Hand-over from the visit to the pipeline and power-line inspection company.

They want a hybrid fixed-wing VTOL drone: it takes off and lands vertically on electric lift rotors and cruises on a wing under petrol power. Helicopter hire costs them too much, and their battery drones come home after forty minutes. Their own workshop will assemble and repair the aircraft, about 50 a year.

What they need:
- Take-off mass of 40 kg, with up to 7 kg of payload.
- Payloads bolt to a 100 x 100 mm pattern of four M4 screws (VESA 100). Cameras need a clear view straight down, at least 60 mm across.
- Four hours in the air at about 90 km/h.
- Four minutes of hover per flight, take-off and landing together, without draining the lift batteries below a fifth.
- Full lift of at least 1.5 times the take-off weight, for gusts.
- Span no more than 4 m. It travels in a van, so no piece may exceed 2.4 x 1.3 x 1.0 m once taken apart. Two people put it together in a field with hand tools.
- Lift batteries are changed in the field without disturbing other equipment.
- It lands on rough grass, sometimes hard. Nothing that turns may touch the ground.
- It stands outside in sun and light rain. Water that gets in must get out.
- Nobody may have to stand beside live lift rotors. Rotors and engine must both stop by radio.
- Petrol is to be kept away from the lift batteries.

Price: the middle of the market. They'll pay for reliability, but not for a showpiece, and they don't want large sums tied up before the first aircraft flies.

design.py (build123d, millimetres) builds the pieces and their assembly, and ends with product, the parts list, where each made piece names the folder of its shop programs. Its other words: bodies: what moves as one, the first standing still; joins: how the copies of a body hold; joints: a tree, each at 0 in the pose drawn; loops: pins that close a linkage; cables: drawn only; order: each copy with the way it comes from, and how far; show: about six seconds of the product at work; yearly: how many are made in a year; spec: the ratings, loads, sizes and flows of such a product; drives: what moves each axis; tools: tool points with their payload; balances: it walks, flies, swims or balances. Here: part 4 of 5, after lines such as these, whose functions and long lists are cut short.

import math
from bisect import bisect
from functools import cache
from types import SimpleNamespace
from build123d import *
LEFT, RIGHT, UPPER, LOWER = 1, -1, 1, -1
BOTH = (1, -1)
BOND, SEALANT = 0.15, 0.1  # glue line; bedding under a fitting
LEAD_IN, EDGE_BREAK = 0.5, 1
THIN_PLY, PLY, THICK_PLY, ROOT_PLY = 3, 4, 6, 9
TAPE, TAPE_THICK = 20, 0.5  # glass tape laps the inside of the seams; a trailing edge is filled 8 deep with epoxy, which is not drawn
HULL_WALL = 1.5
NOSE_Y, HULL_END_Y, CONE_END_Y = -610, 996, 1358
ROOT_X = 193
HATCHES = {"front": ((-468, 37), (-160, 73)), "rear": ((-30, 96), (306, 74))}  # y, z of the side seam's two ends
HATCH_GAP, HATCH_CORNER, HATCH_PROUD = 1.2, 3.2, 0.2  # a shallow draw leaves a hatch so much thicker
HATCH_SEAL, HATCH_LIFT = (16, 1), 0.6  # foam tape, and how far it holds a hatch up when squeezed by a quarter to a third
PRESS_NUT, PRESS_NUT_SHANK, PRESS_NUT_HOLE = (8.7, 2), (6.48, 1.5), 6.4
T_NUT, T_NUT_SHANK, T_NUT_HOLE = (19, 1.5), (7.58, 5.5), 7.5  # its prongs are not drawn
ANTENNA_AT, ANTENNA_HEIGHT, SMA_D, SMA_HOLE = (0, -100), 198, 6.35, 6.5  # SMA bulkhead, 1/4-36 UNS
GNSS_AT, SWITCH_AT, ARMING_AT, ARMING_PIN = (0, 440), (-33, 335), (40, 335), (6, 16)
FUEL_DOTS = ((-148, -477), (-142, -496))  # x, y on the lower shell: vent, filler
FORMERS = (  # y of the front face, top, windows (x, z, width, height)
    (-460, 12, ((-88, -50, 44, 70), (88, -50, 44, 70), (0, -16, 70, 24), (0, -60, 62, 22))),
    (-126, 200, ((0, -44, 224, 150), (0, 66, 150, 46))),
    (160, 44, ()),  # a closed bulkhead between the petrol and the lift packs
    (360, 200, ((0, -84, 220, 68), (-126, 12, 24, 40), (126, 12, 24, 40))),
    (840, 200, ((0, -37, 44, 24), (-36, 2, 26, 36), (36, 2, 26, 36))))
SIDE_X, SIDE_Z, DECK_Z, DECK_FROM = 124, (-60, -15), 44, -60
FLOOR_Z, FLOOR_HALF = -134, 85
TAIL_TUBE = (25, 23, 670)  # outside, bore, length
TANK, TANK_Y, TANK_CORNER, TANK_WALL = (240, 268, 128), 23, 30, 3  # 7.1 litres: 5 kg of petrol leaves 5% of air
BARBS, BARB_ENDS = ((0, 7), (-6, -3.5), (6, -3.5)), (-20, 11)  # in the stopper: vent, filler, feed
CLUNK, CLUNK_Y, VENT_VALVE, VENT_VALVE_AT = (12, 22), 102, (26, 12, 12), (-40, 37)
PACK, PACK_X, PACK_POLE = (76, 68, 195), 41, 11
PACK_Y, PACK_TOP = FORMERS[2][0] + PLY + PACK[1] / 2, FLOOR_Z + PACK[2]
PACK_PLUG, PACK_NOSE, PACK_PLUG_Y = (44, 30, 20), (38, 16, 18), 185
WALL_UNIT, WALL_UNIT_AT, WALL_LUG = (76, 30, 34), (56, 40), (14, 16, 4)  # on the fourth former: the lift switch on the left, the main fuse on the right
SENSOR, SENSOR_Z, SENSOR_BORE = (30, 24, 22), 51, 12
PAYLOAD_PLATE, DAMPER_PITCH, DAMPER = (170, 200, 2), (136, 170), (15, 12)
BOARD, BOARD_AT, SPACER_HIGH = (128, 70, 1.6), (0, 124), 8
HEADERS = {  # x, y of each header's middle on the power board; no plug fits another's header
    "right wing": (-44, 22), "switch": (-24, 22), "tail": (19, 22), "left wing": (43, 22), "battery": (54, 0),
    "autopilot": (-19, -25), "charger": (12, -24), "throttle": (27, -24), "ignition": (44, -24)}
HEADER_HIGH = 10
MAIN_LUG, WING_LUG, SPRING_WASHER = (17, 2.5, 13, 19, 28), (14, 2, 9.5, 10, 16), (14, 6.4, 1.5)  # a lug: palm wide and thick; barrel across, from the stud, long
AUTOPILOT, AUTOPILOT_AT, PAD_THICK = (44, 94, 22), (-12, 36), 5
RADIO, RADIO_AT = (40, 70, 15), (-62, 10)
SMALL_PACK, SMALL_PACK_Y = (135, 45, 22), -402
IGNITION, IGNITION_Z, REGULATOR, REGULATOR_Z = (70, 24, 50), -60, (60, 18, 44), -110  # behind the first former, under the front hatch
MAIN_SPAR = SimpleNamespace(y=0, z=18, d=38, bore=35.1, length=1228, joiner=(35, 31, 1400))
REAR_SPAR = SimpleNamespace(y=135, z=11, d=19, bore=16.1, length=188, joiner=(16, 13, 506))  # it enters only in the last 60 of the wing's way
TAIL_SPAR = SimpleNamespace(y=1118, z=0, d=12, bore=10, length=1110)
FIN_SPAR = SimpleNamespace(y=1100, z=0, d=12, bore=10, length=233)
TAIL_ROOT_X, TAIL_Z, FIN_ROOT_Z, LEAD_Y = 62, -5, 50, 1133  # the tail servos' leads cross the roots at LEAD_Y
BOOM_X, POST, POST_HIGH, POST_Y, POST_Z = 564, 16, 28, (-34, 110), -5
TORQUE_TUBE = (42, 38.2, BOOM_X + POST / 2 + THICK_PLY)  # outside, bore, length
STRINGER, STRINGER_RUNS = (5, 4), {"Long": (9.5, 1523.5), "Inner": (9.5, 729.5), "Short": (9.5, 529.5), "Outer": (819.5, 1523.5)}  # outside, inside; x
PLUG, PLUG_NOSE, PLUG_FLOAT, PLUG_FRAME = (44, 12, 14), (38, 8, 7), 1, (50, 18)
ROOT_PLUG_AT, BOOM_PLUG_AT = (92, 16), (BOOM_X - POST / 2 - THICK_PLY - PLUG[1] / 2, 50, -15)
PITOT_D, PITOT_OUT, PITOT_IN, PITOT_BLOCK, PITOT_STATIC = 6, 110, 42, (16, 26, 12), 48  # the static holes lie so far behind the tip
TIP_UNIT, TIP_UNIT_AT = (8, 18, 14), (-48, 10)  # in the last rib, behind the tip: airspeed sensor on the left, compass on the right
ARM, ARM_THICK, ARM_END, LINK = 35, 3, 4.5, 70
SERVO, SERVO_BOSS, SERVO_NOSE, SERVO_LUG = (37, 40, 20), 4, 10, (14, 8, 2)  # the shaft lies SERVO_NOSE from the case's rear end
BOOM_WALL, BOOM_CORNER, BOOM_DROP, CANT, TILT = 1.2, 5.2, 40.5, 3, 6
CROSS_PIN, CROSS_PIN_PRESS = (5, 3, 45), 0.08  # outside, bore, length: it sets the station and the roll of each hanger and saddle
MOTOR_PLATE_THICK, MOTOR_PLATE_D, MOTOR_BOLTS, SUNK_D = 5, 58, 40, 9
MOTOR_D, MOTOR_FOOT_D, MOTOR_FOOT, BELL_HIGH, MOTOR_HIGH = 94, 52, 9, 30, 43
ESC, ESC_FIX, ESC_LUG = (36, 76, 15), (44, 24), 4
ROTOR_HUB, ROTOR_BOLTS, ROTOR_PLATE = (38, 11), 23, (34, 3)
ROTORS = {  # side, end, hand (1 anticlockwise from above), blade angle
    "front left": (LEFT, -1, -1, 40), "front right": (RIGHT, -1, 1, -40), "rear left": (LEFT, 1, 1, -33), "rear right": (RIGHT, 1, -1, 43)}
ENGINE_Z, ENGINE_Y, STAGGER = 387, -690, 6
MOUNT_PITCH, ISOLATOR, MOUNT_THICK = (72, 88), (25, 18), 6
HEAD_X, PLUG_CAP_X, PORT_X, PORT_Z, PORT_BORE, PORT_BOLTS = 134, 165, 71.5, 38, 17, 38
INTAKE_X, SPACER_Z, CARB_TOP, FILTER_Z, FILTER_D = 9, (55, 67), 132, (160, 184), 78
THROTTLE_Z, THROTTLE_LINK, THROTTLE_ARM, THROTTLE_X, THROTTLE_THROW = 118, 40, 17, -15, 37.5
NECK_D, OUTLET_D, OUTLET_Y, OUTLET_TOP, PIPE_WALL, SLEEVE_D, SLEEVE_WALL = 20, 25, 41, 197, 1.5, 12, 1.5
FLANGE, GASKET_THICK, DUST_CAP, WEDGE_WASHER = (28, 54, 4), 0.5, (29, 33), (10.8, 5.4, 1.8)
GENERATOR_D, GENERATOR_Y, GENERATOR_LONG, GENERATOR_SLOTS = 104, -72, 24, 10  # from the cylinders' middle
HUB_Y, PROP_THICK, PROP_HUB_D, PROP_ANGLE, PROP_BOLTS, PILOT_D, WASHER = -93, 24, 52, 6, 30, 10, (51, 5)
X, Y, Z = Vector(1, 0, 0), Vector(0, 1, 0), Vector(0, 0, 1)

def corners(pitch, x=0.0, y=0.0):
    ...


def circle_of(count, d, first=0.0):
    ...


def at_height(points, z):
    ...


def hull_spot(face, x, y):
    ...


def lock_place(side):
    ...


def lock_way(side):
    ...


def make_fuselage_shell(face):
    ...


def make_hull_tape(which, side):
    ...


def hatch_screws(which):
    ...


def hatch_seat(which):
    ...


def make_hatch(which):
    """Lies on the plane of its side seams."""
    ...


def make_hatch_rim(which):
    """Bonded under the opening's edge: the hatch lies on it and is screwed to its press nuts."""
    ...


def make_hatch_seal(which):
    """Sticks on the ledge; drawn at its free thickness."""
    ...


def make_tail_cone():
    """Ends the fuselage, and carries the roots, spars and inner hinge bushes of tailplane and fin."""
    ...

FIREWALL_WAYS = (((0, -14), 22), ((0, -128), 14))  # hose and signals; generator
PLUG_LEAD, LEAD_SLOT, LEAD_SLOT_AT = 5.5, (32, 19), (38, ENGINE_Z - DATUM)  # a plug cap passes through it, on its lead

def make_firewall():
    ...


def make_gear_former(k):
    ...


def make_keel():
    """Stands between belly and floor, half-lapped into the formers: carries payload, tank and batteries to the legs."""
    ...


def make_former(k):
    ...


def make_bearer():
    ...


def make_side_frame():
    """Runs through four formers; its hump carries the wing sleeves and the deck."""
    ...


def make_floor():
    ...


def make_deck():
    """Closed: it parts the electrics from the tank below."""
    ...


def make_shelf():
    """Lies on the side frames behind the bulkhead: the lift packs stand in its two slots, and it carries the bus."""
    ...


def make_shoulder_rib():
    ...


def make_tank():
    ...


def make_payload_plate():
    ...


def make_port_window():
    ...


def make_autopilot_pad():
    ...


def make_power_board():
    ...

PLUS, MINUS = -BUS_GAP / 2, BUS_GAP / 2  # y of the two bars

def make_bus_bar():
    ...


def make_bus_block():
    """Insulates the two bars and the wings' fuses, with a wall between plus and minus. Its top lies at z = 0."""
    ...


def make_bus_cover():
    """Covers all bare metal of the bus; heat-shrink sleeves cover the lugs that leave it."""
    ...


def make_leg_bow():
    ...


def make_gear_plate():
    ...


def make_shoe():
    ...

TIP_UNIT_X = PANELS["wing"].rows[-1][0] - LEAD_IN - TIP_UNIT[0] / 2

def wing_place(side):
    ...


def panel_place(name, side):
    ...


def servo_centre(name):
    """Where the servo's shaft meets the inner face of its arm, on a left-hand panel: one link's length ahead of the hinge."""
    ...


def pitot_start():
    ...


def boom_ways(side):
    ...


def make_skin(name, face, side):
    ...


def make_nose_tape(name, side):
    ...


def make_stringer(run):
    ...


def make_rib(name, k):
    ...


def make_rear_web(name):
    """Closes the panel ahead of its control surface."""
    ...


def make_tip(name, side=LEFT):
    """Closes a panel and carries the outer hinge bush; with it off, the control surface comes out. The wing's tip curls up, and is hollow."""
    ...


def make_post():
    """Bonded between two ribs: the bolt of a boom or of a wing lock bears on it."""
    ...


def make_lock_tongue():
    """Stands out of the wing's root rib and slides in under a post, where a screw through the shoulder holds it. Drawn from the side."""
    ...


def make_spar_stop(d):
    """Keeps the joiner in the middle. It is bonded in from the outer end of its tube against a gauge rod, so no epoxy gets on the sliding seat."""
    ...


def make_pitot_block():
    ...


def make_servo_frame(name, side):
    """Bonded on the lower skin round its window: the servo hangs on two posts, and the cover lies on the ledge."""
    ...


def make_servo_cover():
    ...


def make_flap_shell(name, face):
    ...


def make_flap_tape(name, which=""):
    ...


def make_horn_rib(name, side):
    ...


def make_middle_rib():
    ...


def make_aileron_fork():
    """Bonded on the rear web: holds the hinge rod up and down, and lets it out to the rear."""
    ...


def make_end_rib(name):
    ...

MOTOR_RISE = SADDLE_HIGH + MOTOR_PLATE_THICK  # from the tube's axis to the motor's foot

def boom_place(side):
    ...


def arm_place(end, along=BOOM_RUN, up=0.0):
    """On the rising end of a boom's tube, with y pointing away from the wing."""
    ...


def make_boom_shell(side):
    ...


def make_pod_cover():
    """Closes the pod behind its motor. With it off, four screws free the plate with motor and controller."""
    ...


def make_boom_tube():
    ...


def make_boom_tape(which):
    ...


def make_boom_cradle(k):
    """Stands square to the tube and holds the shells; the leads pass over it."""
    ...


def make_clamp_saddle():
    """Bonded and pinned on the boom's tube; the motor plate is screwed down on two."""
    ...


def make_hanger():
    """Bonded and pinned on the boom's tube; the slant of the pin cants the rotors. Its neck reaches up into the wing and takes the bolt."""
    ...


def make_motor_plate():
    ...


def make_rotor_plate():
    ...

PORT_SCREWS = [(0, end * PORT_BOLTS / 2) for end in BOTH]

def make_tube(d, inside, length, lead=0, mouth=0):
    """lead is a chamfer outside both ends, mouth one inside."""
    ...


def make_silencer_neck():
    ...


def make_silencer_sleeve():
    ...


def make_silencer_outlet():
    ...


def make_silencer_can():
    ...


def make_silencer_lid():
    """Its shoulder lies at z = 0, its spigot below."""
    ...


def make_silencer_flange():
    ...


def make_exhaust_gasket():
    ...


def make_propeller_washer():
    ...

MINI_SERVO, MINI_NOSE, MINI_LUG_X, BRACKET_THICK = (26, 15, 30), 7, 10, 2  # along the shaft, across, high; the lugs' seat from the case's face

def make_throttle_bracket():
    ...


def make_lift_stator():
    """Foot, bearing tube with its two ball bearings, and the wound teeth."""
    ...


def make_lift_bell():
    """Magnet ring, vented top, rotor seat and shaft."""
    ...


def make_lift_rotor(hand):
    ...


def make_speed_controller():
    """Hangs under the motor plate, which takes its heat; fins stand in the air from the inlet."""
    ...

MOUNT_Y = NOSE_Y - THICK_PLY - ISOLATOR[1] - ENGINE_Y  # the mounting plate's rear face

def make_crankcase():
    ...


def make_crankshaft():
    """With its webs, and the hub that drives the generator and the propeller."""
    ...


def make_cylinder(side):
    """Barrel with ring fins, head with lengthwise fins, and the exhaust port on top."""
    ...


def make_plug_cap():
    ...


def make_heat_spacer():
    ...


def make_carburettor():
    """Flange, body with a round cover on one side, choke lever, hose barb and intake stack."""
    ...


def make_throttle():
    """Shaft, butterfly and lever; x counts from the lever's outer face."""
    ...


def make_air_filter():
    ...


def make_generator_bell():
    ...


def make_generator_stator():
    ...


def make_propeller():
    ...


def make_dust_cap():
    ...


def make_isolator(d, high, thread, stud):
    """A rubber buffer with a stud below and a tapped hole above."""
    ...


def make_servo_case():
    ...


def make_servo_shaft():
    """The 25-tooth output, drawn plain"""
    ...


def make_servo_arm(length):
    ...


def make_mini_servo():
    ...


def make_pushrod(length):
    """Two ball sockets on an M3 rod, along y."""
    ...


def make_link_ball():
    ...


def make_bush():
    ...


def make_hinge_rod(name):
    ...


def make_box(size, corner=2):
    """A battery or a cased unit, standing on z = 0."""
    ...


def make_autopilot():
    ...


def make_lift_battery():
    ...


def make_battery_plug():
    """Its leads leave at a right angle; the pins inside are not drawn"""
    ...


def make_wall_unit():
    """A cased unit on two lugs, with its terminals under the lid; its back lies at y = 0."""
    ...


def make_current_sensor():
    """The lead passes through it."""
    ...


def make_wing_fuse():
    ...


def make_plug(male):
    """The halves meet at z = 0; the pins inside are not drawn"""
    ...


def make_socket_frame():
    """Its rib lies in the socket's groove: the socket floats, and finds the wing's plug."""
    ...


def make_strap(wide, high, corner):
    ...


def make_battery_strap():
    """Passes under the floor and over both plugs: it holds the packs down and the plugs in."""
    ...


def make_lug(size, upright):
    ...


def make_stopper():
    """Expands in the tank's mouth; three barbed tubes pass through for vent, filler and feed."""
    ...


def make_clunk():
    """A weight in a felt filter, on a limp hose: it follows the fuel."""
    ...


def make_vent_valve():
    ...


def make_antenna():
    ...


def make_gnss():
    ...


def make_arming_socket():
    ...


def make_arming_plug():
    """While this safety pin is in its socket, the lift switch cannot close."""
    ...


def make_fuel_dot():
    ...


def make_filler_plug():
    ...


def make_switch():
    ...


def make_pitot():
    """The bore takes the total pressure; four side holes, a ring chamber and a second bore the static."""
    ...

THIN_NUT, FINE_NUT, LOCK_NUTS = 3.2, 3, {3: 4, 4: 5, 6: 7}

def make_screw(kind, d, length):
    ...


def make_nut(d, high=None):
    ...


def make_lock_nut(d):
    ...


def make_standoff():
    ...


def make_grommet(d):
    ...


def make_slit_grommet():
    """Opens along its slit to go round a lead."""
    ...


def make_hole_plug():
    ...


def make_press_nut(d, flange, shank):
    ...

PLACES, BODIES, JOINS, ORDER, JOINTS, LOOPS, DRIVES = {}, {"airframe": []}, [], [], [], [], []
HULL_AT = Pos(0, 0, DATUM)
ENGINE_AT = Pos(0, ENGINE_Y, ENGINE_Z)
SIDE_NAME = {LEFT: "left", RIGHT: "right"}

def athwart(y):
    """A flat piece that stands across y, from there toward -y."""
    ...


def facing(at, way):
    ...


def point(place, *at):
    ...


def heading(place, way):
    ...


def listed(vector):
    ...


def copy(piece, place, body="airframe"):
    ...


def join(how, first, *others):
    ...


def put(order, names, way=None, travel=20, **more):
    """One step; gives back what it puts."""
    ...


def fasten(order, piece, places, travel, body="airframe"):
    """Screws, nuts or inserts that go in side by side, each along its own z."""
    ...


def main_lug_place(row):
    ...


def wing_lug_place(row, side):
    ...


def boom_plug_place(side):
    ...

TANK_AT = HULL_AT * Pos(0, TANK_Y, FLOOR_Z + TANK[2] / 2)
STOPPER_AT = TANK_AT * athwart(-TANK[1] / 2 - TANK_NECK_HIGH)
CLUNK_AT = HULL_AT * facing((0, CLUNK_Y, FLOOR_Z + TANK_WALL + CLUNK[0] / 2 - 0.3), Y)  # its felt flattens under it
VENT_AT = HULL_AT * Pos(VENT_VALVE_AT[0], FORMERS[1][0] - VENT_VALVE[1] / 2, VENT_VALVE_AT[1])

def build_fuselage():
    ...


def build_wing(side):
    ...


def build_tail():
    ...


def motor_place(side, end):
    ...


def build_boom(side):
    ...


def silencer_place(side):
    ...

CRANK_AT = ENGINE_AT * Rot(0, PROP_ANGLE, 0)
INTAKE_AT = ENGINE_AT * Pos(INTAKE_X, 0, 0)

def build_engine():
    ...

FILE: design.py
def build_aircraft():
    fuselage, (cone, tail) = build_fuselage(), build_tail()
    order = fuselage.order
    put(order, tail, Y, 45)
    join("glue", cone, *fuselage.shells, fuselage.frame.tube)
    put(order, build_engine(), -Y, 30)
    fasten(order, "Screw M6x12", [ENGINE_AT * facing((x, MOUNT_Y - MOUNT_THICK, z), -Y) for x, z in corners(MOUNT_PITCH)], 15)
    put(order, [copy(f"{name} joiner", HULL_AT * facing((-spar.joiner[2] / 2, spar.y, spar.z), X)) for name, spar in (("Main", MAIN_SPAR), ("Rear", REAR_SPAR))], X, 900)
    for side in BOTH:
        (skin, wing), up = build_wing(side), heading(wing_place(side), Z)
        put(order, wing, X * side, 520)
        fasten(order, "Screw M6x40", [lock_place(side) * Pos(0, 0, POST_HIGH)], 60)
        put(order, copy("Plug", boom_plug_place(side)), -up)  # it hangs on the boom's leads
        put(order, build_boom(side), -up, 45)
        fasten(order, "Screw M6x40", [wing_place(side) * Pos(side * BOOM_X, y, POST_Z + POST_HIGH) for y in POST_Y], 60)
        for shell, place in ((fuselage.shells[1], HULL_AT * lock_way(side).location), *((skin, wing_place(side) * way.location) for way in boom_ways(side))):
            join("press", shell, *fasten(order, "Hole plug", [place * Pos(0, 0, SEALANT)], 10))
    packs = [put(order, copy("Lift battery", HULL_AT * Pos(side * PACK_X, PACK_Y, FLOOR_Z)), Z, 260) for side in BOTH]
    plugs = fasten(order, "Battery plug", [HULL_AT * Pos(side * PACK_X, PACK_PLUG_Y, PACK_TOP) for side in BOTH], 60)
    join("tie", put(order, copy("Battery strap", HULL_AT * athwart(PACK_PLUG_Y)), in_place="tied"), *packs, *plugs, fuselage.frame.floor)
    for which in HATCHES:
        seat = hatch_seat(which)
        put(order, copy(f"{which.title()} hatch", HULL_AT * seat.location), Z, 50)
        for screw in hatch_screws(which):
            fasten(order, "Button screw M4x8", [HULL_AT * screw.offset(HATCH_PROUD + HATCH_LIFT * screw.z_dir.dot(seat.z_dir)).location], 14)
    pin = PLACES["Arming socket"][0] * Pos(0, 0, 2)
    fasten(order, "Arming plug", [pin], 25, "arming plug")
    JOINTS.append({"name": "arming plug", "type": "slide", "on": "airframe", "moves": "arming plug", "at": listed(pin.position), "axis": listed(heading(pin, Z)), "range": [0, 25], "loose": True})
    put(order, copy("Propeller", CRANK_AT * athwart(HUB_Y - PROP_THICK / 2), "propeller"), -Y, 45)
    put(order, copy("Propeller washer", CRANK_AT * athwart(HUB_Y - PROP_THICK), "propeller"), -Y)
    fasten(order, "Screw M5x40", [CRANK_AT * athwart(HUB_Y - PROP_THICK - WASHER[1]) * Pos(x, y, 0) for x, y in circle_of(6, PROP_BOLTS, 30)], 45, "propeller")
    for label, (side, end, hand, angle) in ROTORS.items():
        seat, body = motor_place(side, end) * Rot(0, 0, angle) * Pos(0, 0, MOTOR_HIGH), f"{label} rotor"
        fasten(order, "Lift rotor CCW" if hand > 0 else "Lift rotor CW", [seat * Pos(0, 0, ROTOR_HUB[1] / 2)], 35, body)
        fasten(order, "Rotor plate", [seat * Pos(0, 0, ROTOR_HUB[1])], 10, body)
        fasten(order, "Screw M4x20", [seat * Pos(x, y, ROTOR_HUB[1] + ROTOR_PLATE[1]) for x, y in circle_of(4, ROTOR_BOLTS, 45)], 24, body)
    for side in BOTH:  # the dust caps come off before the engine starts
        cap, top = f"{SIDE_NAME[side]} dust cap", silencer_place(side) * Pos(0, OUTLET_Y, OUTLET_TOP)
        fasten(order, "Dust cap", [top], 40, cap)
        JOINTS.append({"name": cap, "type": "slide", "on": "airframe", "moves": cap, "at": listed(top.position), "axis": [0, 0, 1], "range": [0, 45], "loose": True})
    ORDER.extend(order)


build_aircraft()


# ---------------------------------------------------------------- Cables and hoses

CABLES = []
RED, BLACK, GREY, BLUE, HOSE = "#c0281e plastic", "black rubber", "#77787c plastic", "#2a4fb0 plastic", "#e3c93a plastic"
MAIN_LEAD, WING_LEAD, BOOM_LEAD, PHASE_LEAD = 11, 8, 6.5, 4.5  # silicone leads: the first three of 35, 16 and 10 mm2
GENERATOR_LEAD, PACK_LEAD, HARNESS, THIN_LEAD, SENSE_LEAD, FUEL_HOSE, AIR_HOSE = 5, 4.5, 4, 3, 2.2, 5, 3
BEND = 3.2  # diameters


def points_on(place, *points):
    return [point(place, *at) for at in points]


def in_hull(*points):
    return points_on(HULL_AT, *points)


def mirrored(side, points):
    return [(side * x, y, z) for x, y, z in points]


def cable(d, finish, *runs):
    """Straights from point to point, with a bend at each corner."""
    points = [at for run in runs for at in run]
    ways = [(b - a).normalized() for a, b in zip(points, points[1:])]
    through = [(points[0], ways[0])]
    for corner, before, after in zip(points[1:], ways, ways[1:]):
        back = BEND * d * math.tan(math.radians(before.get_angle(after) / 2))
        through += [(corner - before * back, before), (corner + after * back, after)] if back > 1 else [(corner, (before + after).normalized())]
    CABLES.append({"d": d, "finish": finish, "through": [["airframe", listed(at), listed(way)] for at, way in through + [(points[-1], ways[-1])]]})


def from_board(header, rise=12, along=0.0):
    """Up from the plug on one of the power board's headers."""
    x, y = BOARD_AT[0] + HEADERS[header][0] + along, BOARD_AT[1] + HEADERS[header][1]
    z = DECK_Z + PLY + SPACER_HIGH + BOARD[2] + HEADER_HIGH
    return in_hull((x, y, z), (x, y, z + rise))


def from_autopilot(x, end, rise=12):
    x, y, z = AUTOPILOT_AT[0] + x, AUTOPILOT_AT[1] + end * 35, DECK_Z + PLY + PAD_THICK + 9
    return in_hull((x, y, z), (x, y, z + rise))


def from_fitting(face, at, depth, run, aside=(0, 0, 0)):
    """Inward from a fitting in the fuselage's shell."""
    seat = hull_spot(face, *at)
    return in_hull(*(seat.origin + aside - seat.z_dir * way for way in (depth, depth + run)))

def lay_lift_supply():
    """Only the plugs' own leads lie over the packs; they swing aft with the plugs."""
    plugs, z, wall = PACK_PLUG_Y + PACK_PLUG[1] / 2, PACK_TOP + PACK_PLUG[2] / 2, FORMERS[3][0]
    inner, outer, entry, link = PACK_X - PACK_POLE, PACK_X + PACK_POLE, WALL_UNIT_AT[0] + 24, WALL_UNIT_AT[0] - WALL_UNIT[0] / 2
    for side, finish, row, straight in ((LEFT, RED, PLUS, 12), (RIGHT, BLACK, MINUS, 40)):
        barrel = point(main_lug_place(row), MAIN_LUG[3], 0, MAIN_LUG[4])
        cable(MAIN_LEAD, finish, in_hull((side * inner, plugs, z), (side * inner, plugs + straight, z), (0, barrel.Y, z)), [barrel])
        cable(MAIN_LEAD, BLUE, in_hull(*mirrored(side, ((outer, plugs, z), (outer, plugs + 40, z), (entry, wall - 55, WALL_UNIT_AT[1]), (entry, wall - WALL_UNIT[1], WALL_UNIT_AT[1])))))
        cable(SENSE_LEAD, finish, in_hull((side * 11, wall - SENSOR[1], SENSOR_Z), (side * 11, wall - SENSOR[1] - 10, SENSOR_Z), (side * 20, barrel.Y, 28)), [barrel + Vector(side * MAIN_LUG[2] / 2, 0, -4)])
    cable(MAIN_LEAD, BLUE, in_hull(*((side * link, wall - SENSOR[1] / 2, SENSOR_Z) for side in BOTH)))
    for side in BOTH:
        for row, finish, x, y, down in ((PLUS, RED, 136, 98, 55), (MINUS, BLACK, 145, 107, 64)):
            lug = point(wing_lug_place(row, side), WING_LUG[3] + WING_LUG[4], 0, WING_LUG[2] / 2)
            cable(WING_LEAD, finish, [lug, Vector(side * x, lug.Y, lug.Z)], in_hull(*mirrored(side, ((x, 168, 40), (x, y, 16), (ROOT_X - PLUG[2], y, 16)))))
            cable(WING_LEAD, finish, points_on(wing_place(side), *mirrored(side, (
                (PLUG[2], y, 16), (60, y, 16), (440, down, 25), (BOOM_PLUG_AT[0], down, 25), (BOOM_PLUG_AT[0], down, BOOM_PLUG_AT[2] + PLUG[2])))))


def lay_boom(side, end):
    """From the boom's plug past the hanger, over the cradles and beside the saddles to the controller; then three phases."""
    level, arm, inboard = wing_place(side) * Pos(side * BOOM_X, 0, -BOOM_DROP), boom_place(side) * arm_place(end), -side * end
    for d, finish, x, z, up, entry in ((BOOM_LEAD, RED, 23, 14, 4, (-14, 8.5)), (BOOM_LEAD, BLACK, 18, 19.3, 11, (-23, 14)), (THIN_LEAD, GREY, 24.5, 20.5, 17, (-33, 18))):
        start = BOOM_PLUG_AT[1] + end * PLUG[0] / 2
        cable(d, finish, points_on(level, (-side * x, start, z), (-side * x, end * 140, z)),
              points_on(arm, *mirrored(inboard, ((x - 3, -320, z + 1), (x, -190, z - 1), (27, -125, up), (28, -66, up), (30, entry[0] - 16, (up + entry[1]) / 2), (ESC[0] / 2, *entry)))))
    turn, top = ESC[1] / 2 + 15, MOTOR_RISE + 3.5
    for x, finish in ((-6.5, RED), (0, BLACK), (6.5, BLUE)):
        foot = math.sqrt((MOTOR_FOOT_D / 2) ** 2 - (x + 11) ** 2)
        cable(PHASE_LEAD, finish, points_on(arm, (x - 9, ESC[1] / 2, top - 21), (x - 9, turn, top - 21), (x + 11, turn, top), (x + 11, foot, top)))


def lay_wing_signals(side):
    at, centre, label = wing_place(side), servo_centre("wing"), f"{SIDE_NAME[side]} wing"
    cable(HARNESS, GREY, from_board(label, 20), in_hull(*mirrored(side, ((84, 136, 71), (134, 84, 54), (152, 80, 16), (ROOT_X - PLUG[2], 80, 16)))))
    root = lambda y, z: ((PLUG[2], y, z), (60, y, z))
    cable(THIN_LEAD, GREY, points_on(at, *mirrored(side, (*root(75, 13), (300, 44, 14), (BOOM_PLUG_AT[0], 40, 14), (BOOM_PLUG_AT[0], 40, BOOM_PLUG_AT[2] + PLUG[2])))))
    x, front = centre.X + 39, centre.Y + SERVO_NOSE - SERVO[1]
    cable(THIN_LEAD, BLACK, points_on(at, *mirrored(side, (*root(86, 13), (170, 84, 9), (590, 82, 9), (735, 42, 14), (760, 28, 12), (x, 28, 9), (x, front, 9)))))
    unit, (y, z) = TIP_UNIT_X - TIP_UNIT[0] / 2, TIP_UNIT_AT
    cable(SENSE_LEAD, GREY, points_on(at, *mirrored(side, (*root(80, 13), (170, 79, 12.5), (590, 86, 13), (735, 70, 22), (840, 70, 22), (1260, 60, 15), (1440, y + 5, z), (unit, y + 5, z)))))
    if side == LEFT:
        probe = pitot_start() + Y * PITOT_IN
        for port, rise in ((1.8, 1), (-1.2, -3)):
            cable(AIR_HOSE, "clear", points_on(at, probe + Z * port, probe + Vector(0, 11, port), (1000, y - 4, z + rise), (unit, y - 4, z + rise)))


def aft(side, x, z):
    """Off the deck and past the lift packs, over the bus's leads."""
    return in_hull(*mirrored(side, ((x, 160, z + 12), (x, 280, z))))


def lay_tail():
    tube_from, tube_to = FORMERS[3][0], FORMERS[3][0] + TAIL_TUBE[2]
    for k, (name, side, x, z) in enumerate((("tailplane", RIGHT, -4, -2), ("fin", RIGHT, 0, 4), ("tailplane", LEFT, 4, -2))):
        centre, start, y = servo_centre(name), from_board("tail", 34 - 4 * k, 4 * k - 4), tube_from - 26 + 4 * k
        cone = ((x * 4, 1095, 12), (x * 4, LEAD_Y, 12)) if x else ((13, 1095, 20), (13, LEAD_Y, 22))
        inward = ((-28, LEAD_Y, 0),) if x else ((-12, LEAD_Y, 0),)
        cable(THIN_LEAD, BLACK, start, in_hull((104 + 4 * k, 152 - 4 * k, 80 - 4 * k), (104 + 4 * k, 290, 36), (104 + 4 * k, y, z), (x, y, z), (x, tube_to + 25, z), *cone),
              points_on(panel_place(name, side), *mirrored(side, (*inward, (centre.X - 10, LEAD_Y, 0), (centre.X + 39, LEAD_Y, centre.Z + 1), (centre.X + 39, centre.Y + SERVO_NOSE - SERVO[1], centre.Z + 1)))))


def forward(side, x, z):
    """Off the deck, through the second former, and along a side frame to the first."""
    return in_hull(*mirrored(side, ((x - 14, -72, z + 90), (x - 10, -104, z + 50), (x - 8, -150, z + 46), (x, -215, z), (x, -370, z))))


def lay_avionics():
    for finish, k in ((RED, 1), (BLACK, -1)):
        y, z, x = SMALL_PACK_Y - 3 * k, FLOOR_Z + SMALL_PACK[2] / 2, 116 + 2.5 * k
        start = [at + Y * 3.6 * k for at in from_board("battery", 21 + 2.5 * k)]
        cable(PACK_LEAD, finish, start, in_hull((x - 16, 60, 72)), forward(LEFT, x, -29), in_hull((x - 22, y, z), (SMALL_PACK[0] / 2, y, z)))
    cable(HARNESS, GREY, from_board("autopilot", 14), from_autopilot(0, 1, 19.6)[::-1])
    cable(THIN_LEAD, BLACK, from_board("switch", 26), in_hull((-96, 148, 80), (-96, 300, 62)), from_fitting(UPPER, SWITCH_AT, HULL_WALL + 15, 17)[::-1])
    cable(THIN_LEAD, BLACK, from_autopilot(-13, 1, 26), aft(RIGHT, 114, 56), in_hull((-126, 345, 20), (-124, 384, 22)), from_fitting(UPPER, GNSS_AT, 9, 30)[::-1])
    cable(SENSE_LEAD, RED, from_autopilot(13, 1, 44), in_hull((46, 126, 100)), aft(LEFT, 93, 73), from_fitting(UPPER, ARMING_AT, 20, 10, (-4, 0, 0))[::-1])
    cable(SENSE_LEAD, RED, from_fitting(UPPER, ARMING_AT, 20, 6, (4, 3, 0)), in_hull((ARMING_AT[0] + 2, ARMING_AT[1], WALL_UNIT_AT[1] + WALL_UNIT[2] / 2)))
    sensor = FORMERS[3][0] - SENSOR[1] / 2
    cable(SENSE_LEAD, GREY, from_autopilot(13, -1, 44), in_hull((50, 120, 100)), aft(LEFT, 99, 70), in_hull((70, sensor, 70), (0, sensor, 72), (0, sensor, SENSOR_Z + SENSOR[2] / 2)))
    radio = DECK_Z + PLY + RADIO[2]
    cable(THIN_LEAD, GREY, from_autopilot(-13, -1, 14), in_hull((RADIO_AT[0], RADIO_AT[1], radio + 13), (RADIO_AT[0], RADIO_AT[1], radio)))
    cable(THIN_LEAD, "copper", from_fitting(UPPER, ANTENNA_AT, 9, 50), in_hull((RADIO_AT[0], -64, radio - 7), (RADIO_AT[0], RADIO_AT[1] - RADIO[1] / 2, radio - 7)))


def lay_engine():
    wall, front = NOSE_Y - THICK_PLY, FORMERS[0][0]
    hole = lambda k, x=0, z=0: in_hull(*((FIREWALL_WAYS[k][0][0] + x, y, FIREWALL_WAYS[k][0][1] + z) for y in (wall + 18, wall - 12)))
    window_way = lambda x, z: in_hull((x, front + 16, z), (x, front - 14, z))
    unit, y = front + PLY, front + PLY + REGULATOR[1] / 2
    cable(THIN_LEAD, RED, from_board("ignition", 16), forward(LEFT, 104, -30), in_hull((90, unit + 12, IGNITION_Z), (IGNITION[0] / 2, unit + 12, IGNITION_Z)))
    cable(HARNESS, RED, from_board("charger", 16), in_hull((40, 30, 72)), forward(LEFT, 93, -30), in_hull((80, y, REGULATOR_Z + 10), (REGULATOR[0] / 2, y, REGULATOR_Z + 10)))
    cable(GENERATOR_LEAD, BLACK, in_hull((-REGULATOR[0] / 2, y + 4, REGULATOR_Z + 10), (-52, y + 4, REGULATOR_Z + 10), (-84, y + 8, -76), (-84, front - 40, -78), (-70, -540, -118)), hole(1),
          points_on(ENGINE_AT, (0, 40, -49), (0, -25, -44), (0, -38, -36), (0, GENERATOR_Y + 21, -36)))
    for side in BOTH:
        x, z = LEAD_SLOT_AT
        cap = points_on(ENGINE_AT, *mirrored(side, ((PLUG_CAP_X - 9, side * STAGGER + 46, 0), (PLUG_CAP_X - 9, side * STAGGER + 20, 0))))
        cable(PLUG_LEAD, "stainless steel", in_hull(*mirrored(side, ((20, unit, IGNITION_Z), (20, -500, IGNITION_Z), (x, -570, z), (x, wall - 21, z)))), cap)
    cable(SENSE_LEAD, GREY, in_hull((0, unit, IGNITION_Z), (0, -510, IGNITION_Z), (0, -570, -20)), hole(0, 0, -6), points_on(ENGINE_AT, (-18, 34, 42), (-18, 20, 42), (-18, 20, 31)))
    cable(THIN_LEAD, BLACK, from_board("throttle", 14), forward(LEFT, 99, -28), window_way(24, -14), hole(0, -5, 3),
          points_on(ENGINE_AT, (-22, 40, 72), (-26, -22, 72), (-5, -THROTTLE_LINK, 72), (-5, -THROTTLE_LINK, THROTTLE_Z + MINI_NOSE - MINI_SERVO[2])))
    cable(SENSE_LEAD, BLACK, from_autopilot(0, -1, 20), forward(RIGHT, 104, -24), window_way(-24, -14), hole(0, -6, -3),
          points_on(ENGINE_AT, (-44, 46, 60), (-86, 34, 36), (-118, 4, 58), (-125, -STAGGER, 44), (-120, -STAGGER, 31)))


def lay_fuel():
    vent, filler, feed = [lambda *reach, barb=barb: points_on(STOPPER_AT, *((*barb, z) for z in reach)) for barb in BARBS]
    (inside, outside), wall, front = BARB_ENDS, NOSE_Y - THICK_PLY, FORMERS[0][0]
    along = lambda x, z: in_hull((x, -225, z), (x, -400, z))
    cable(FUEL_HOSE, HOSE, feed(inside, inside - 30), points_on(CLUNK_AT, (0, 0, -60), (0, 0, -8)))
    cable(FUEL_HOSE, HOSE, feed(outside, outside + 26), in_hull((-92, -166, -50)), along(-96, -30), in_hull((-4, front + 20, -14), (4, wall + 90, -4), (4, wall + 20, -10), (4, wall - 10, -10)),
          points_on(INTAKE_AT, (8, 40, SPACER_Z[1] + 20), (8, 25, SPACER_Z[1] + 20)))
    cable(FUEL_HOSE, HOSE, filler(outside, outside + 18), in_hull((-103, -152, -56)), along(-103, -44), from_fitting(LOWER, FUEL_DOTS[1], 12, 33)[::-1])
    cable(HARNESS, "brass", vent(inside, inside - 20), points_on(TANK_AT, (0, -60, TANK[2] / 2 - TANK_WALL - 4)))
    cable(FUEL_HOSE, HOSE, vent(outside, outside + 22), points_on(VENT_AT, (44, 0, 0), (VENT_VALVE[0] / 2, 0, 0)))
    cable(FUEL_HOSE, HOSE, points_on(VENT_AT, (-VENT_VALVE[0] / 2, 0, 0), (-70, 0, 0)), along(-110, -36), from_fitting(LOWER, FUEL_DOTS[0], 12, 32)[::-1])


lay_lift_supply()
lay_wing_signals(LEFT)
lay_wing_signals(RIGHT)
for rotor in ROTORS.values():
    lay_boom(*rotor[:2])
lay_tail()
lay_avionics()
lay_engine()
lay_fuel()

# ---------------------------------------------------------------- Materials and bought units

WHITE = "#e9eaec paint"
SHELL, WHITE_NYLON, WHITE_PLY = ("ASA", WHITE), ("PA12", WHITE), ("plywood", WHITE)
NYLON, PLYWOOD, FOAM = ("PA12", "dark grey plastic"), ("plywood", "plywood"), ("foam", "black foam")
ALLOY, BLACK_ALLOY, WELDED_ALLOY = ("aluminium 6061-T6", "aluminium"), ("aluminium 6061-T6", "black anodised aluminium"), ("aluminium 6061-T6", "#a89c94 anodised aluminium")
LIFT_MOTOR = "brushless outrunner motor 94 x 43, 120 rpm/V, 44.4 V 3600 W peak"
ENGINE = "two-stroke opposed twin petrol engine 60 cc 4.5 kW, with carburettor and generator"
SERVO_UNIT, MINI_UNIT = "digital wing servo 40 x 20, 7.4 V, 3 N m, steel gears 300:1", "digital mini servo 30 x 15, 7.4 V, 0.7 N m"
CONNECTOR = "keyed blind-mate connector, 2 power pins 120 A, 200 A peak, and 12 signal pins 5 A"
PITCH = {3: 0.5, 4: 0.7, 5: 0.8, 6: 1, SMA_D: 25.4 / 36, 16: 1}


def made(name, stuff, **more):
    return {name: {"folder": name.lower().replace(" ", "_"), "material": stuff[0], "finish": stuff[1], **more}}


def bought(name, finish, grams, material, threads=None):
    return {"bought": name, "finish": finish, "grams": grams, "material": material, **({"threads": threads} if threads else {})}


def tapped(d, starts, run, male=False, pitch=None):
    return [{"male": male, "d": d, "pitch": round(pitch or PITCH[d], 3), "from": listed(start), "to": listed(Vector(start) + run)} for start in starts]


def carbon(d, inside, length, more=""):
    """Roll-wrapped tube or pultruded rod, 1.55 g/cm3, cut to length."""
    name = f"carbon tube {d} x {inside} x {length:g}{more}" if inside else f"carbon rod {d} x {length:g}"
    return bought(name, "#202124 plastic", round(math.pi / 4 * (d**2 - inside**2) * length * 1.55e-3), "carbon fibre")


def stringer(run):
    """Pultruded square tube, cut to length."""
    start, end = STRINGER_RUNS[run]
    return bought(f"carbon square tube {STRINGER[0]} x {STRINGER[1]} x {end - start:g}", "#202124 plastic", round((STRINGER[0] ** 2 - STRINGER[1] ** 2) * (end - start) * 1.55e-3, 1), "carbon fibre")


def glass_tape(run):
    """Cut from the roll and laid in epoxy, 1.8 g/cm3."""
    length = round(run[1] - run[0], -1)
    return bought(f"woven glass tape {TAPE} x {length:g}", "#d9dcc8 plastic", round(TAPE * TAPE_THICK * length * 1.8e-3), "glass fibre")


def placed(name, piece):
    return [place * piece for place in PLACES[name]]


if __name__ == "__main__":
    assembly = Compound(children=[
        *placed("Fuselage upper shell", make_fuselage_shell(UPPER)),  # Fuselage upper shell
        *placed("Fuselage lower shell", make_fuselage_shell(LOWER)),  # Fuselage lower shell
        *placed("Front hatch", make_hatch("front")),  # Front hatch
        *placed("Front hatch rim", make_hatch_rim("front")),  # Front hatch rim
        *placed("Rear hatch", make_hatch("rear")),  # Rear hatch
        *placed("Rear hatch rim", make_hatch_rim("rear")),  # Rear hatch rim
        *placed("Tail cone", make_tail_cone()),  # Tail cone
        *placed("Firewall", make_firewall()),  # Firewall
        *placed("Former 1", make_former(0)),  # Former 1
        *placed("Former 2", make_former(1)),  # Former 2
        *placed("Former 3", make_former(2)),  # Former 3
        *placed("Former 4", make_former(3)),  # Former 4
        *placed("Former 5", make_former(4)),  # Former 5
        *placed("Gear former 1", make_gear_former(0)),  # Gear former 1
        *placed("Gear former 2", make_gear_former(1)),  # Gear former 2
        *placed("Keel", make_keel()),  # Keel
        *placed("Engine bearer", make_bearer()),  # Engine bearer
        *placed("Side frame", make_side_frame()),  # Side frame
        *placed("Floor", make_floor()),  # Floor
        *placed("Deck", make_deck()),  # Deck
        *placed("Shelf", make_shelf()),  # Shelf
        *placed("Shoulder rib", make_shoulder_rib()),  # Shoulder rib
        *placed("Fuel tank", make_tank()),  # Fuel tank
        *placed("Payload plate", make_payload_plate()),  # Payload plate
        *placed("Port window", make_port_window()),  # Port window
        *placed("Autopilot pad", make_autopilot_pad()),  # Autopilot pad
        *placed("Power board", make_power_board()),  # Power board
        *placed("Bus bar", make_bus_bar()),  # Bus bar
        *placed("Bus block", make_bus_block()),  # Bus block
        *placed("Bus cover", make_bus_cover()),  # Bus cover
        *placed("Leg bow", make_leg_bow()),  # Leg bow
        *placed("Gear plate", make_gear_plate()),  # Gear plate
        *placed("Shoe", make_shoe()),  # Shoe
        *placed("Wing upper skin left", make_skin("wing", UPPER, LEFT)),  # Wing upper skin left
        *placed("Wing lower skin left", make_skin("wing", LOWER, LEFT)),  # Wing lower skin left
        *placed("Wing tip left", make_tip("wing", LEFT)),  # Wing tip left
        *placed("Wing servo frame left", make_servo_frame("wing", LEFT)),  # Wing servo frame left
        *placed("Aileron horn rib left", make_horn_rib("wing", LEFT)),  # Aileron horn rib left
        *placed("Wing upper skin right", make_skin("wing", UPPER, RIGHT)),  # Wing upper skin right
        *placed("Wing lower skin right", make_skin("wing", LOWER, RIGHT)),  # Wing lower skin right
        *placed("Wing tip right", make_tip("wing", RIGHT)),  # Wing tip right
        *placed("Wing servo frame right", make_servo_frame("wing", RIGHT)),  # Wing servo frame right
        *placed("Aileron horn rib right", make_horn_rib("wing", RIGHT)),  # Aileron horn rib right
        *placed("Wing rib 1", make_rib("wing", 0)),  # Wing rib 1
        *placed("Wing rib 2", make_rib("wing", 1)),  # Wing rib 2
        *placed("Wing rib 3", make_rib("wing", 2)),  # Wing rib 3
        *placed("Wing rib 4", make_rib("wing", 3)),  # Wing rib 4
        *placed("Wing rib 5", make_rib("wing", 4)),  # Wing rib 5
        *placed("Wing rib 6", make_rib("wing", 5)),  # Wing rib 6
        *placed("Wing rib 7", make_rib("wing", 6)),  # Wing rib 7
        *placed("Wing rib 8", make_rib("wing", 7)),  # Wing rib 8
        *placed("Wing rib 9", make_rib("wing", 8)),  # Wing rib 9
        *placed("Wing rear web", make_rear_web("wing")),  # Wing rear web
        *placed("Aileron shell A", make_flap_shell("wing", UPPER)),  # Aileron shell A
        *placed("Aileron shell B", make_flap_shell("wing", LOWER)),  # Aileron shell B
        *placed("Aileron end rib", make_end_rib("wing")),  # Aileron end rib
        *placed("Tailplane upper skin left", make_skin("tailplane", UPPER, LEFT)),  # Tailplane upper skin left
        *placed("Tailplane lower skin left", make_skin("tailplane", LOWER, LEFT)),  # Tailplane lower skin left
        *placed("Tailplane servo frame left", make_servo_frame("tailplane", LEFT)),  # Tailplane servo frame left
        *placed("Elevator horn rib left", make_horn_rib("tailplane", LEFT)),  # Elevator horn rib left
        *placed("Tailplane upper skin right", make_skin("tailplane", UPPER, RIGHT)),  # Tailplane upper skin right
        *placed("Tailplane lower skin right", make_skin("tailplane", LOWER, RIGHT)),  # Tailplane lower skin right
        *placed("Tailplane servo frame right", make_servo_frame("tailplane", RIGHT)),  # Tailplane servo frame right
        *placed("Elevator horn rib right", make_horn_rib("tailplane", RIGHT)),  # Elevator horn rib right
        *placed("Tailplane tip", make_tip("tailplane")),  # Tailplane tip
        *placed("Tailplane rib 1", make_rib("tailplane", 0)),  # Tailplane rib 1
        *placed("Tailplane rib 2", make_rib("tailplane", 1)),  # Tailplane rib 2
        *placed("Tailplane rib 3", make_rib("tailplane", 2)),  # Tailplane rib 3
        *placed("Tailplane rear web", make_rear_web("tailplane")),  # Tailplane rear web
        *placed("Elevator shell A", make_flap_shell("tailplane", UPPER)),  # Elevator shell A
        *placed("Elevator shell B", make_flap_shell("tailplane", LOWER)),  # Elevator shell B
        *placed("Elevator end rib", make_end_rib("tailplane")),  # Elevator end rib
        *placed("Fin left skin", make_skin("fin", UPPER, RIGHT)),  # Fin left skin
        *placed("Fin right skin", make_skin("fin", LOWER, RIGHT)),  # Fin right skin
        *placed("Fin tip", make_tip("fin", RIGHT)),  # Fin tip
        *placed("Fin servo frame", make_servo_frame("fin", RIGHT)),  # Fin servo frame
        *placed("Rudder horn rib", make_horn_rib("fin", RIGHT)),  # Rudder horn rib
        *placed("Fin rib 1", make_rib("fin", 0)),  # Fin rib 1
        *placed("Fin rib 2", make_rib("fin", 1)),  # Fin rib 2
        *placed("Fin rib 3", make_rib("fin", 2)),  # Fin rib 3
        *placed("Fin rear web", make_rear_web("fin")),  # Fin rear web
        *placed("Rudder shell A", make_flap_shell("fin", UPPER)),  # Rudder shell A
        *placed("Rudder shell B", make_flap_shell("fin", LOWER)),  # Rudder shell B
        *placed("Rudder end rib", make_end_rib("fin")),  # Rudder end rib
        *placed("Aileron middle rib", make_middle_rib()),  # Aileron middle rib
        *placed("Aileron fork", make_aileron_fork()),  # Aileron fork
        *placed("Pod cover", make_pod_cover()),  # Pod cover
        *placed("Post", make_post()),  # Post
        *placed("Lock tongue", make_lock_tongue()),  # Lock tongue
        *placed("Main spar stop", make_spar_stop(MAIN_SPAR.bore)),  # Main spar stop
        *placed("Rear spar stop", make_spar_stop(REAR_SPAR.bore)),  # Rear spar stop
        *placed("Pitot block", make_pitot_block()),  # Pitot block
        *placed("Servo cover", make_servo_cover()),  # Servo cover
        *placed("Boom shell left", make_boom_shell(LEFT)),  # Boom shell left
        *placed("Boom shell right", make_boom_shell(RIGHT)),  # Boom shell right
        *placed("Boom tube", make_boom_tube()),  # Boom tube
        *placed("Boom cradle 1", make_boom_cradle(0)),  # Boom cradle 1
        *placed("Boom cradle 2", make_boom_cradle(1)),  # Boom cradle 2
        *placed("Clamp saddle", make_clamp_saddle()),  # Clamp saddle
        *placed("Hanger", make_hanger()),  # Hanger
        *placed("Motor plate", make_motor_plate()),  # Motor plate
        *placed("Rotor plate", make_rotor_plate()),  # Rotor plate
        *placed("Silencer can", make_silencer_can()),  # Silencer can
        *placed("Silencer lid", make_silencer_lid()),  # Silencer lid
        *placed("Silencer neck", make_silencer_neck()),  # Silencer neck
        *placed("Silencer sleeve", make_silencer_sleeve()),  # Silencer sleeve
        *placed("Silencer outlet", make_silencer_outlet()),  # Silencer outlet
        *placed("Silencer flange", make_silencer_flange()),  # Silencer flange
        *placed("Exhaust gasket", make_exhaust_gasket()),  # Exhaust gasket
        *placed("Propeller washer", make_propeller_washer()),  # Propeller washer
        *placed("Throttle bracket", make_throttle_bracket()),  # Throttle bracket
        *placed("Lift motor stator", make_lift_stator()),  # Lift motor stator
        *placed("Lift motor bell", make_lift_bell()),  # Lift motor bell
        *placed("Lift rotor CCW", make_lift_rotor(1)),  # Lift rotor CCW
        *placed("Lift rotor CW", make_lift_rotor(-1)),  # Lift rotor CW
        *placed("Speed controller", make_speed_controller()),  # Speed controller
        *placed("Crankcase", make_crankcase()),  # Crankcase
        *placed("Crankshaft", make_crankshaft()),  # Crankshaft
        *placed("Cylinder left", make_cylinder(LEFT)),  # Cylinder left
        *placed("Cylinder right", make_cylinder(RIGHT)),  # Cylinder right
        *placed("Plug cap", make_plug_cap()),  # Plug cap
        *placed("Heat spacer", make_heat_spacer()),  # Heat spacer
        *placed("Carburettor", make_carburettor()),  # Carburettor
        *placed("Throttle", make_throttle()),  # Throttle
        *placed("Air filter", make_air_filter()),  # Air filter
        *placed("Generator bell", make_generator_bell()),  # Generator bell
        *placed("Generator stator", make_generator_stator()),  # Generator stator
        *placed("Propeller", make_propeller()),  # Propeller
        *placed("Dust cap", make_dust_cap()),  # Dust cap
        *placed("Engine isolator", make_isolator(*ISOLATOR, 6, 15)),  # Engine isolator
        *placed("Payload damper", make_isolator(*DAMPER, 4, 10)),  # Payload damper
        *placed("Servo", make_servo_case()),  # Servo
        *placed("Servo shaft", make_servo_shaft()),  # Servo shaft
        *placed("Servo arm", make_servo_arm(ARM)),  # Servo arm
        *placed("Throttle servo", make_mini_servo()),  # Throttle servo
        *placed("Throttle servo shaft", make_servo_shaft()),  # Throttle servo shaft
        *placed("Throttle servo arm", make_servo_arm(THROTTLE_ARM)),  # Throttle servo arm
        *placed("Pushrod", make_pushrod(LINK)),  # Pushrod
        *placed("Pushrod ball", make_link_ball()),  # Pushrod ball
        *placed("Throttle link", make_pushrod(THROTTLE_LINK)),  # Throttle link
        *placed("Throttle link ball", make_link_ball()),  # Throttle link ball
        *placed("Hinge bush", make_bush()),  # Hinge bush
        *placed("Aileron hinge rod", make_hinge_rod("wing")),  # Aileron hinge rod
        *placed("Elevator hinge rod", make_hinge_rod("tailplane")),  # Elevator hinge rod
        *placed("Rudder hinge rod", make_hinge_rod("fin")),  # Rudder hinge rod
        *placed("Main spar", make_tube(MAIN_SPAR.d, MAIN_SPAR.bore, MAIN_SPAR.length, mouth=LEAD_IN)),  # Main spar
        *placed("Main sleeve", make_tube(MAIN_SPAR.d, MAIN_SPAR.bore, 2 * ROOT_X, mouth=LEAD_IN)),  # Main sleeve
        *placed("Main joiner", make_tube(*MAIN_SPAR.joiner, EDGE_BREAK)),  # Main joiner
        *placed("Rear spar", make_tube(REAR_SPAR.d, REAR_SPAR.bore, REAR_SPAR.length, mouth=LEAD_IN)),  # Rear spar
        *placed("Rear sleeve", make_tube(REAR_SPAR.d, REAR_SPAR.bore, 2 * ROOT_X, mouth=LEAD_IN)),  # Rear sleeve
        *placed("Rear joiner", make_tube(*REAR_SPAR.joiner, EDGE_BREAK)),  # Rear joiner
        *placed("Torque tube", make_tube(*TORQUE_TUBE)),  # Torque tube
        *placed("Tail spar", make_tube(TAIL_SPAR.d, TAIL_SPAR.bore, TAIL_SPAR.length)),  # Tail spar
        *placed("Fin spar", make_tube(FIN_SPAR.d, FIN_SPAR.bore, FIN_SPAR.length)),  # Fin spar
        *placed("Tail tube", make_tube(*TAIL_TUBE)),  # Tail tube
        *placed("Long stringer", make_stringer("Long")),  # Long stringer
        *placed("Inner stringer", make_stringer("Inner")),  # Inner stringer
        *placed("Short stringer", make_stringer("Short")),  # Short stringer
        *placed("Outer stringer", make_stringer("Outer")),  # Outer stringer
        *placed("Boom keel tape", make_boom_tape("keel")),  # Boom keel tape
        *placed("Boom front tape", make_boom_tape("front")),  # Boom front tape
        *placed("Boom rear tape", make_boom_tape("rear")),  # Boom rear tape
        *placed("Wing tape left", make_nose_tape("wing", LEFT)),  # Wing tape left
        *placed("Wing tape right", make_nose_tape("wing", RIGHT)),  # Wing tape right
        *placed("Tailplane tape left", make_nose_tape("tailplane", LEFT)),  # Tailplane tape left
        *placed("Tailplane tape right", make_nose_tape("tailplane", RIGHT)),  # Tailplane tape right
        *placed("Fin tape", make_nose_tape("fin", RIGHT)),  # Fin tape
        *placed("Aileron inner tape", make_flap_tape("wing", "inner ")),  # Aileron inner tape
        *placed("Aileron outer tape", make_flap_tape("wing", "outer ")),  # Aileron outer tape
        *placed("Elevator tape", make_flap_tape("tailplane")),  # Elevator tape
        *placed("Rudder tape", make_flap_tape("fin")),  # Rudder tape
        *placed("Fuselage front tape left", make_hull_tape("front", LEFT)),  # Fuselage front tape left
        *placed("Fuselage front tape right", make_hull_tape("front", RIGHT)),  # Fuselage front tape right
        *placed("Fuselage rear tape left", make_hull_tape("rear", LEFT)),  # Fuselage rear tape left
        *placed("Fuselage rear tape right", make_hull_tape("rear", RIGHT)),  # Fuselage rear tape right
        *placed("Front hatch seal", make_hatch_seal("front")),  # Front hatch seal
        *placed("Rear hatch seal", make_hatch_seal("rear")),  # Rear hatch seal
        *placed("Lift battery", make_lift_battery()),  # Lift battery
        *placed("Battery plug", make_battery_plug()),  # Battery plug
        *placed("Main fuse", make_wall_unit()),  # Main fuse
        *placed("Lift switch", make_wall_unit()),  # Lift switch
        *placed("Wing fuse", make_wing_fuse()),  # Wing fuse
        *placed("Grommet 14", make_grommet(14)),  # Grommet 14
        *placed("Grommet 22", make_grommet(22)),  # Grommet 22
        *placed("Slit grommet", make_slit_grommet()),  # Slit grommet
        *placed("Hole plug", make_hole_plug()),  # Hole plug
        *placed("Avionics battery", make_box(SMALL_PACK)),  # Avionics battery
        *placed("Autopilot", make_autopilot()),  # Autopilot
        *placed("Data radio", make_box(RADIO)),  # Data radio
        *placed("Current sensor", make_current_sensor()),  # Current sensor
        *placed("Ignition unit", make_box(IGNITION)),  # Ignition unit
        *placed("Generator regulator", make_box(REGULATOR)),  # Generator regulator
        *placed("Airspeed sensor", make_box(TIP_UNIT, 1)),  # Airspeed sensor
        *placed("Compass", make_box(TIP_UNIT, 1)),  # Compass
        *placed("Pitot tube", make_pitot()),  # Pitot tube
        *placed("Antenna", make_antenna()),  # Antenna
        *placed("Satellite receiver", make_gnss()),  # Satellite receiver
        *placed("Arming plug", make_arming_plug()),  # Arming plug
        *placed("Arming socket", make_arming_socket()),  # Arming socket
        *placed("Ignition switch", make_switch()),  # Ignition switch
        *placed("Fuel dot", make_fuel_dot()),  # Fuel dot
        *placed("Filler plug", make_filler_plug()),  # Filler plug
        *placed("Tank stopper", make_stopper()),  # Tank stopper
        *placed("Clunk", make_clunk()),  # Clunk
        *placed("Vent valve", make_vent_valve()),  # Vent valve
        *placed("Plug", make_plug(True)),  # Plug
        *placed("Socket", make_plug(False)),  # Socket
        *placed("Socket frame", make_socket_frame()),  # Socket frame
        *placed("Ring terminal", make_lug(WING_LUG, False)),  # Ring terminal
        *placed("Main lug", make_lug(MAIN_LUG, True)),  # Main lug
        *placed("Tank strap", make_strap(TANK[0], TANK[2] + PLY, TANK_CORNER)),  # Tank strap
        *placed("Battery strap", make_battery_strap()),  # Battery strap
        *placed("Standoff", make_standoff()),  # Standoff
        *placed("Spring pin 5x45", make_tube(CROSS_PIN[0] + CROSS_PIN_PRESS, *CROSS_PIN[1:], LEAD_IN)),  # Spring pin 5x45
        *placed("Screw M2x6", make_screw("ISO4762", 2, 6)),  # Screw M2x6
        *placed("Screw M3x8", make_screw("ISO4762", 3, 8)),  # Screw M3x8
        *placed("Screw M3x10", make_screw("ISO4762", 3, 10)),  # Screw M3x10
        *placed("Screw M3x14", make_screw("ISO4762", 3, 14)),  # Screw M3x14
        *placed("Screw M3x16", make_screw("ISO4762", 3, 16)),  # Screw M3x16
        *placed("Screw M4x20", make_screw("ISO4762", 4, 20)),  # Screw M4x20
        *placed("Screw M5x16", make_screw("ISO4762", 5, 16)),  # Screw M5x16
        *placed("Screw M5x40", make_screw("ISO4762", 5, 40)),  # Screw M5x40
        *placed("Screw M6x12", make_screw("ISO4762", 6, 12)),  # Screw M6x12
        *placed("Screw M6x16", make_screw("ISO4762", 6, 16)),  # Screw M6x16
        *placed("Screw M6x40", make_screw("ISO4762", 6, 40)),  # Screw M6x40
        *placed("Button screw M3x6", make_screw("ISO7380", 3, 6)),  # Button screw M3x6
        *placed("Button screw M4x6", make_screw("ISO7380", 4, 6)),  # Button screw M4x6
        *placed("Button screw M4x8", make_screw("ISO7380", 4, 8)),  # Button screw M4x8
        *placed("Button screw M4x10", make_screw("ISO7380", 4, 10)),  # Button screw M4x10
        *placed("Button screw M6x16", make_screw("ISO7380", 6, 16)),  # Button screw M6x16
        *placed("Countersunk screw M4x12", make_screw("ISO10642", 4, 12)),  # Countersunk screw M4x12
        *placed("Tapping screw 2.2x6.5", make_screw("TAPPING", 2.2, 6.5)),  # Tapping screw 2.2x6.5
        *placed("Tapping screw 2.9x9.5", make_screw("TAPPING", 2.9, 9.5)),  # Tapping screw 2.9x9.5
        *placed("Lock nut M3", make_lock_nut(3)),  # Lock nut M3
        *placed("Lock nut M4", make_lock_nut(4)),  # Lock nut M4
        *placed("Lock nut M6", make_lock_nut(6)),  # Lock nut M6
        *placed("Wedge-lock washer M5", make_tube(*WEDGE_WASHER)),  # Wedge-lock washer M5
        *placed("Spring washer M6", make_tube(*SPRING_WASHER)),  # Spring washer M6
        *placed("Nut M2", make_nut(2)),  # Nut M2

        *placed("Thin nut M6", make_nut(6, THIN_NUT)),  # Thin nut M6
        *placed("Switch nut", make_nut(6, FINE_NUT)),  # Switch nut
        *placed("SMA nut", make_nut(SMA_D)),  # SMA nut
        *placed("Panel nut M16", make_nut(16)),  # Panel nut M16
        *placed("Press nut M4", make_press_nut(4, PRESS_NUT, PRESS_NUT_SHANK)),  # Press nut M4
        *placed("T-nut M6", make_press_nut(6, T_NUT, T_NUT_SHANK)),  # T-nut M6
    ])

ROTOR_THRUST = 170
SPIN = {f"{label} rotor": hand for label, (_, _, hand, _) in ROTORS.items()}
product = {
    "name": "Lift-plus-cruise VTOL aircraft, 40 kg, petrol",
    "yearly": 50,
    "pieces": {
        **made("Fuselage upper shell", SHELL),
        **made("Fuselage lower shell", SHELL),
        **made("Front hatch", SHELL),
        **made("Front hatch rim", ("ASA", "#e9eaec plastic")),
        **made("Rear hatch", SHELL),
        **made("Rear hatch rim", ("ASA", "#e9eaec plastic")),
        **made("Tail cone", WHITE_NYLON),
        **made("Firewall", WHITE_PLY),
        **made("Former 1", PLYWOOD),
        **made("Former 2", PLYWOOD),
        **made("Former 3", PLYWOOD),
        **made("Former 4", PLYWOOD),
        **made("Former 5", PLYWOOD),
        **made("Gear former 1", PLYWOOD),
        **made("Gear former 2", PLYWOOD),
        **made("Keel", PLYWOOD),
        **made("Engine bearer", PLYWOOD),
        **made("Side frame", PLYWOOD),
        **made("Floor", PLYWOOD),
        **made("Deck", PLYWOOD),
        **made("Shelf", PLYWOOD),
        **made("Shoulder rib", PLYWOOD),
        **made("Fuel tank", ("HDPE", "#e8e6dc plastic")),
        **made("Payload plate", BLACK_ALLOY),
        **made("Port window", ("acrylic", "clear")),
        **made("Autopilot pad", FOAM),
        **made("Power board", ("FR4", "green")),
        **made("Bus bar", ("copper", "copper")),
        **made("Bus block", NYLON),
        **made("Bus cover", NYLON),
        **made("Leg bow", ("aluminium 7075-T6", "dark grey paint")),
        **made("Gear plate", ALLOY),
        **made("Shoe", NYLON),
        **made("Wing upper skin left", SHELL),
        **made("Wing lower skin left", SHELL),
        **made("Wing tip left", WHITE_NYLON),
        **made("Wing servo frame left", NYLON),
        **made("Aileron horn rib left", WHITE_NYLON),
        **made("Wing upper skin right", SHELL),
        **made("Wing lower skin right", SHELL),
        **made("Wing tip right", WHITE_NYLON),
        **made("Wing servo frame right", NYLON),
        **made("Aileron horn rib right", WHITE_NYLON),
        **made("Wing rib 1", PLYWOOD),
        **made("Wing rib 2", PLYWOOD),
        **made("Wing rib 3", PLYWOOD),
        **made("Wing rib 4", PLYWOOD),
        **made("Wing rib 5", PLYWOOD),
        **made("Wing rib 6", PLYWOOD),
        **made("Wing rib 7", PLYWOOD),
        **made("Wing rib 8", PLYWOOD),
        **made("Wing rib 9", PLYWOOD),
        **made("Wing rear web", WHITE_PLY),
        **made("Aileron shell A", SHELL),
        **made("Aileron shell B", SHELL),
        **made("Aileron end rib", WHITE_NYLON),
        **made("Tailplane upper skin left", SHELL),
        **made("Tailplane lower skin left", SHELL),
        **made("Tailplane servo frame left", NYLON),
        **made("Elevator horn rib left", WHITE_NYLON),
        **made("Tailplane upper skin right", SHELL),
        **made("Tailplane lower skin right", SHELL),
        **made("Tailplane servo frame right", NYLON),
        **made("Elevator horn rib right", WHITE_NYLON),
        **made("Tailplane tip", WHITE_NYLON),
        **made("Tailplane rib 1", PLYWOOD),
        **made("Tailplane rib 2", PLYWOOD),
        **made("Tailplane rib 3", PLYWOOD),
        **made("Tailplane rear web", WHITE_PLY),
        **made("Elevator shell A", SHELL),
        **made("Elevator shell B", SHELL),
        **made("Elevator end rib", WHITE_NYLON),
        **made("Fin left skin", SHELL),
        **made("Fin right skin", SHELL),
        **made("Fin tip", WHITE_NYLON),
        **made("Fin servo frame", NYLON),
        **made("Rudder horn rib", WHITE_NYLON),
        **made("Fin rib 1", PLYWOOD),
        **made("Fin rib 2", PLYWOOD),
        **made("Fin rib 3", PLYWOOD),
        **made("Fin rear web", WHITE_PLY),
        **made("Rudder shell A", SHELL),
        **made("Rudder shell B", SHELL),
        **made("Rudder end rib", WHITE_NYLON),
        **made("Aileron middle rib", NYLON),
        **made("Aileron fork", NYLON),
        **made("Pod cover", WHITE_NYLON),
        **made("Post", ALLOY),
        **made("Lock tongue", ALLOY),
        **made("Main spar stop", FOAM),
        **made("Rear spar stop", FOAM),
        **made("Pitot block", NYLON),
        **made("Servo cover", ("ASA", "#e9eaec plastic")),
        **made("Boom shell left", SHELL),
        **made("Boom shell right", SHELL),
        **made("Boom tube", ALLOY),
        **made("Boom cradle 1", PLYWOOD),
        **made("Boom cradle 2", PLYWOOD),
        **made("Clamp saddle", BLACK_ALLOY),
        **made("Hanger", BLACK_ALLOY),
        **made("Motor plate", BLACK_ALLOY),
        **made("Rotor plate", BLACK_ALLOY),
        **made("Silencer can", WELDED_ALLOY),
        **made("Silencer lid", WELDED_ALLOY),
        **made("Silencer neck", WELDED_ALLOY),
        **made("Silencer sleeve", WELDED_ALLOY),
        **made("Silencer outlet", WELDED_ALLOY),
        **made("Silencer flange", WELDED_ALLOY),
        **made("Exhaust gasket", ("copper", "copper")),
        **made("Propeller washer", ALLOY),
        **made("Throttle bracket", ALLOY),
        "Lift motor stator": bought(LIFT_MOTOR, "#1c1c1e paint", 380, "aluminium", tapped(4, at_height(circle_of(4, MOTOR_BOLTS, 45), 0), Z * 9)),
        "Lift motor bell": bought(LIFT_MOTOR, "#1c1c1e paint", 260, "aluminium", tapped(4, at_height(circle_of(4, ROTOR_BOLTS, 45), MOTOR_HIGH), Z * -8)),
        "Lift rotor CCW": bought("carbon propeller 30 x 10, anticlockwise", "#4b515b paint", 105, "carbon fibre"),
        "Lift rotor CW": bought("carbon propeller 30 x 10, clockwise", "#4b515b paint", 105, "carbon fibre"),
        "Speed controller": bought("brushless speed controller 12S 44.4 V 100 A, isolated input", "black paint", 110, "aluminium"),
        "Crankcase": bought(ENGINE, "aluminium", 390, "aluminium"),
        "Crankshaft": bought(ENGINE, "steel", 430, "steel", tapped(5, [(x, HUB_Y, z) for x, z in circle_of(6, PROP_BOLTS, 30)], Y * 13)),
        "Cylinder left": bought(ENGINE, "#9a9b9d paint", 330, "aluminium", tapped(5, [(PORT_X, y, PORT_Z) for _, y in PORT_SCREWS], Z * -14)),
        "Cylinder right": bought(ENGINE, "#9a9b9d paint", 330, "aluminium", tapped(5, [(-PORT_X, y, PORT_Z) for _, y in PORT_SCREWS], Z * -14)),
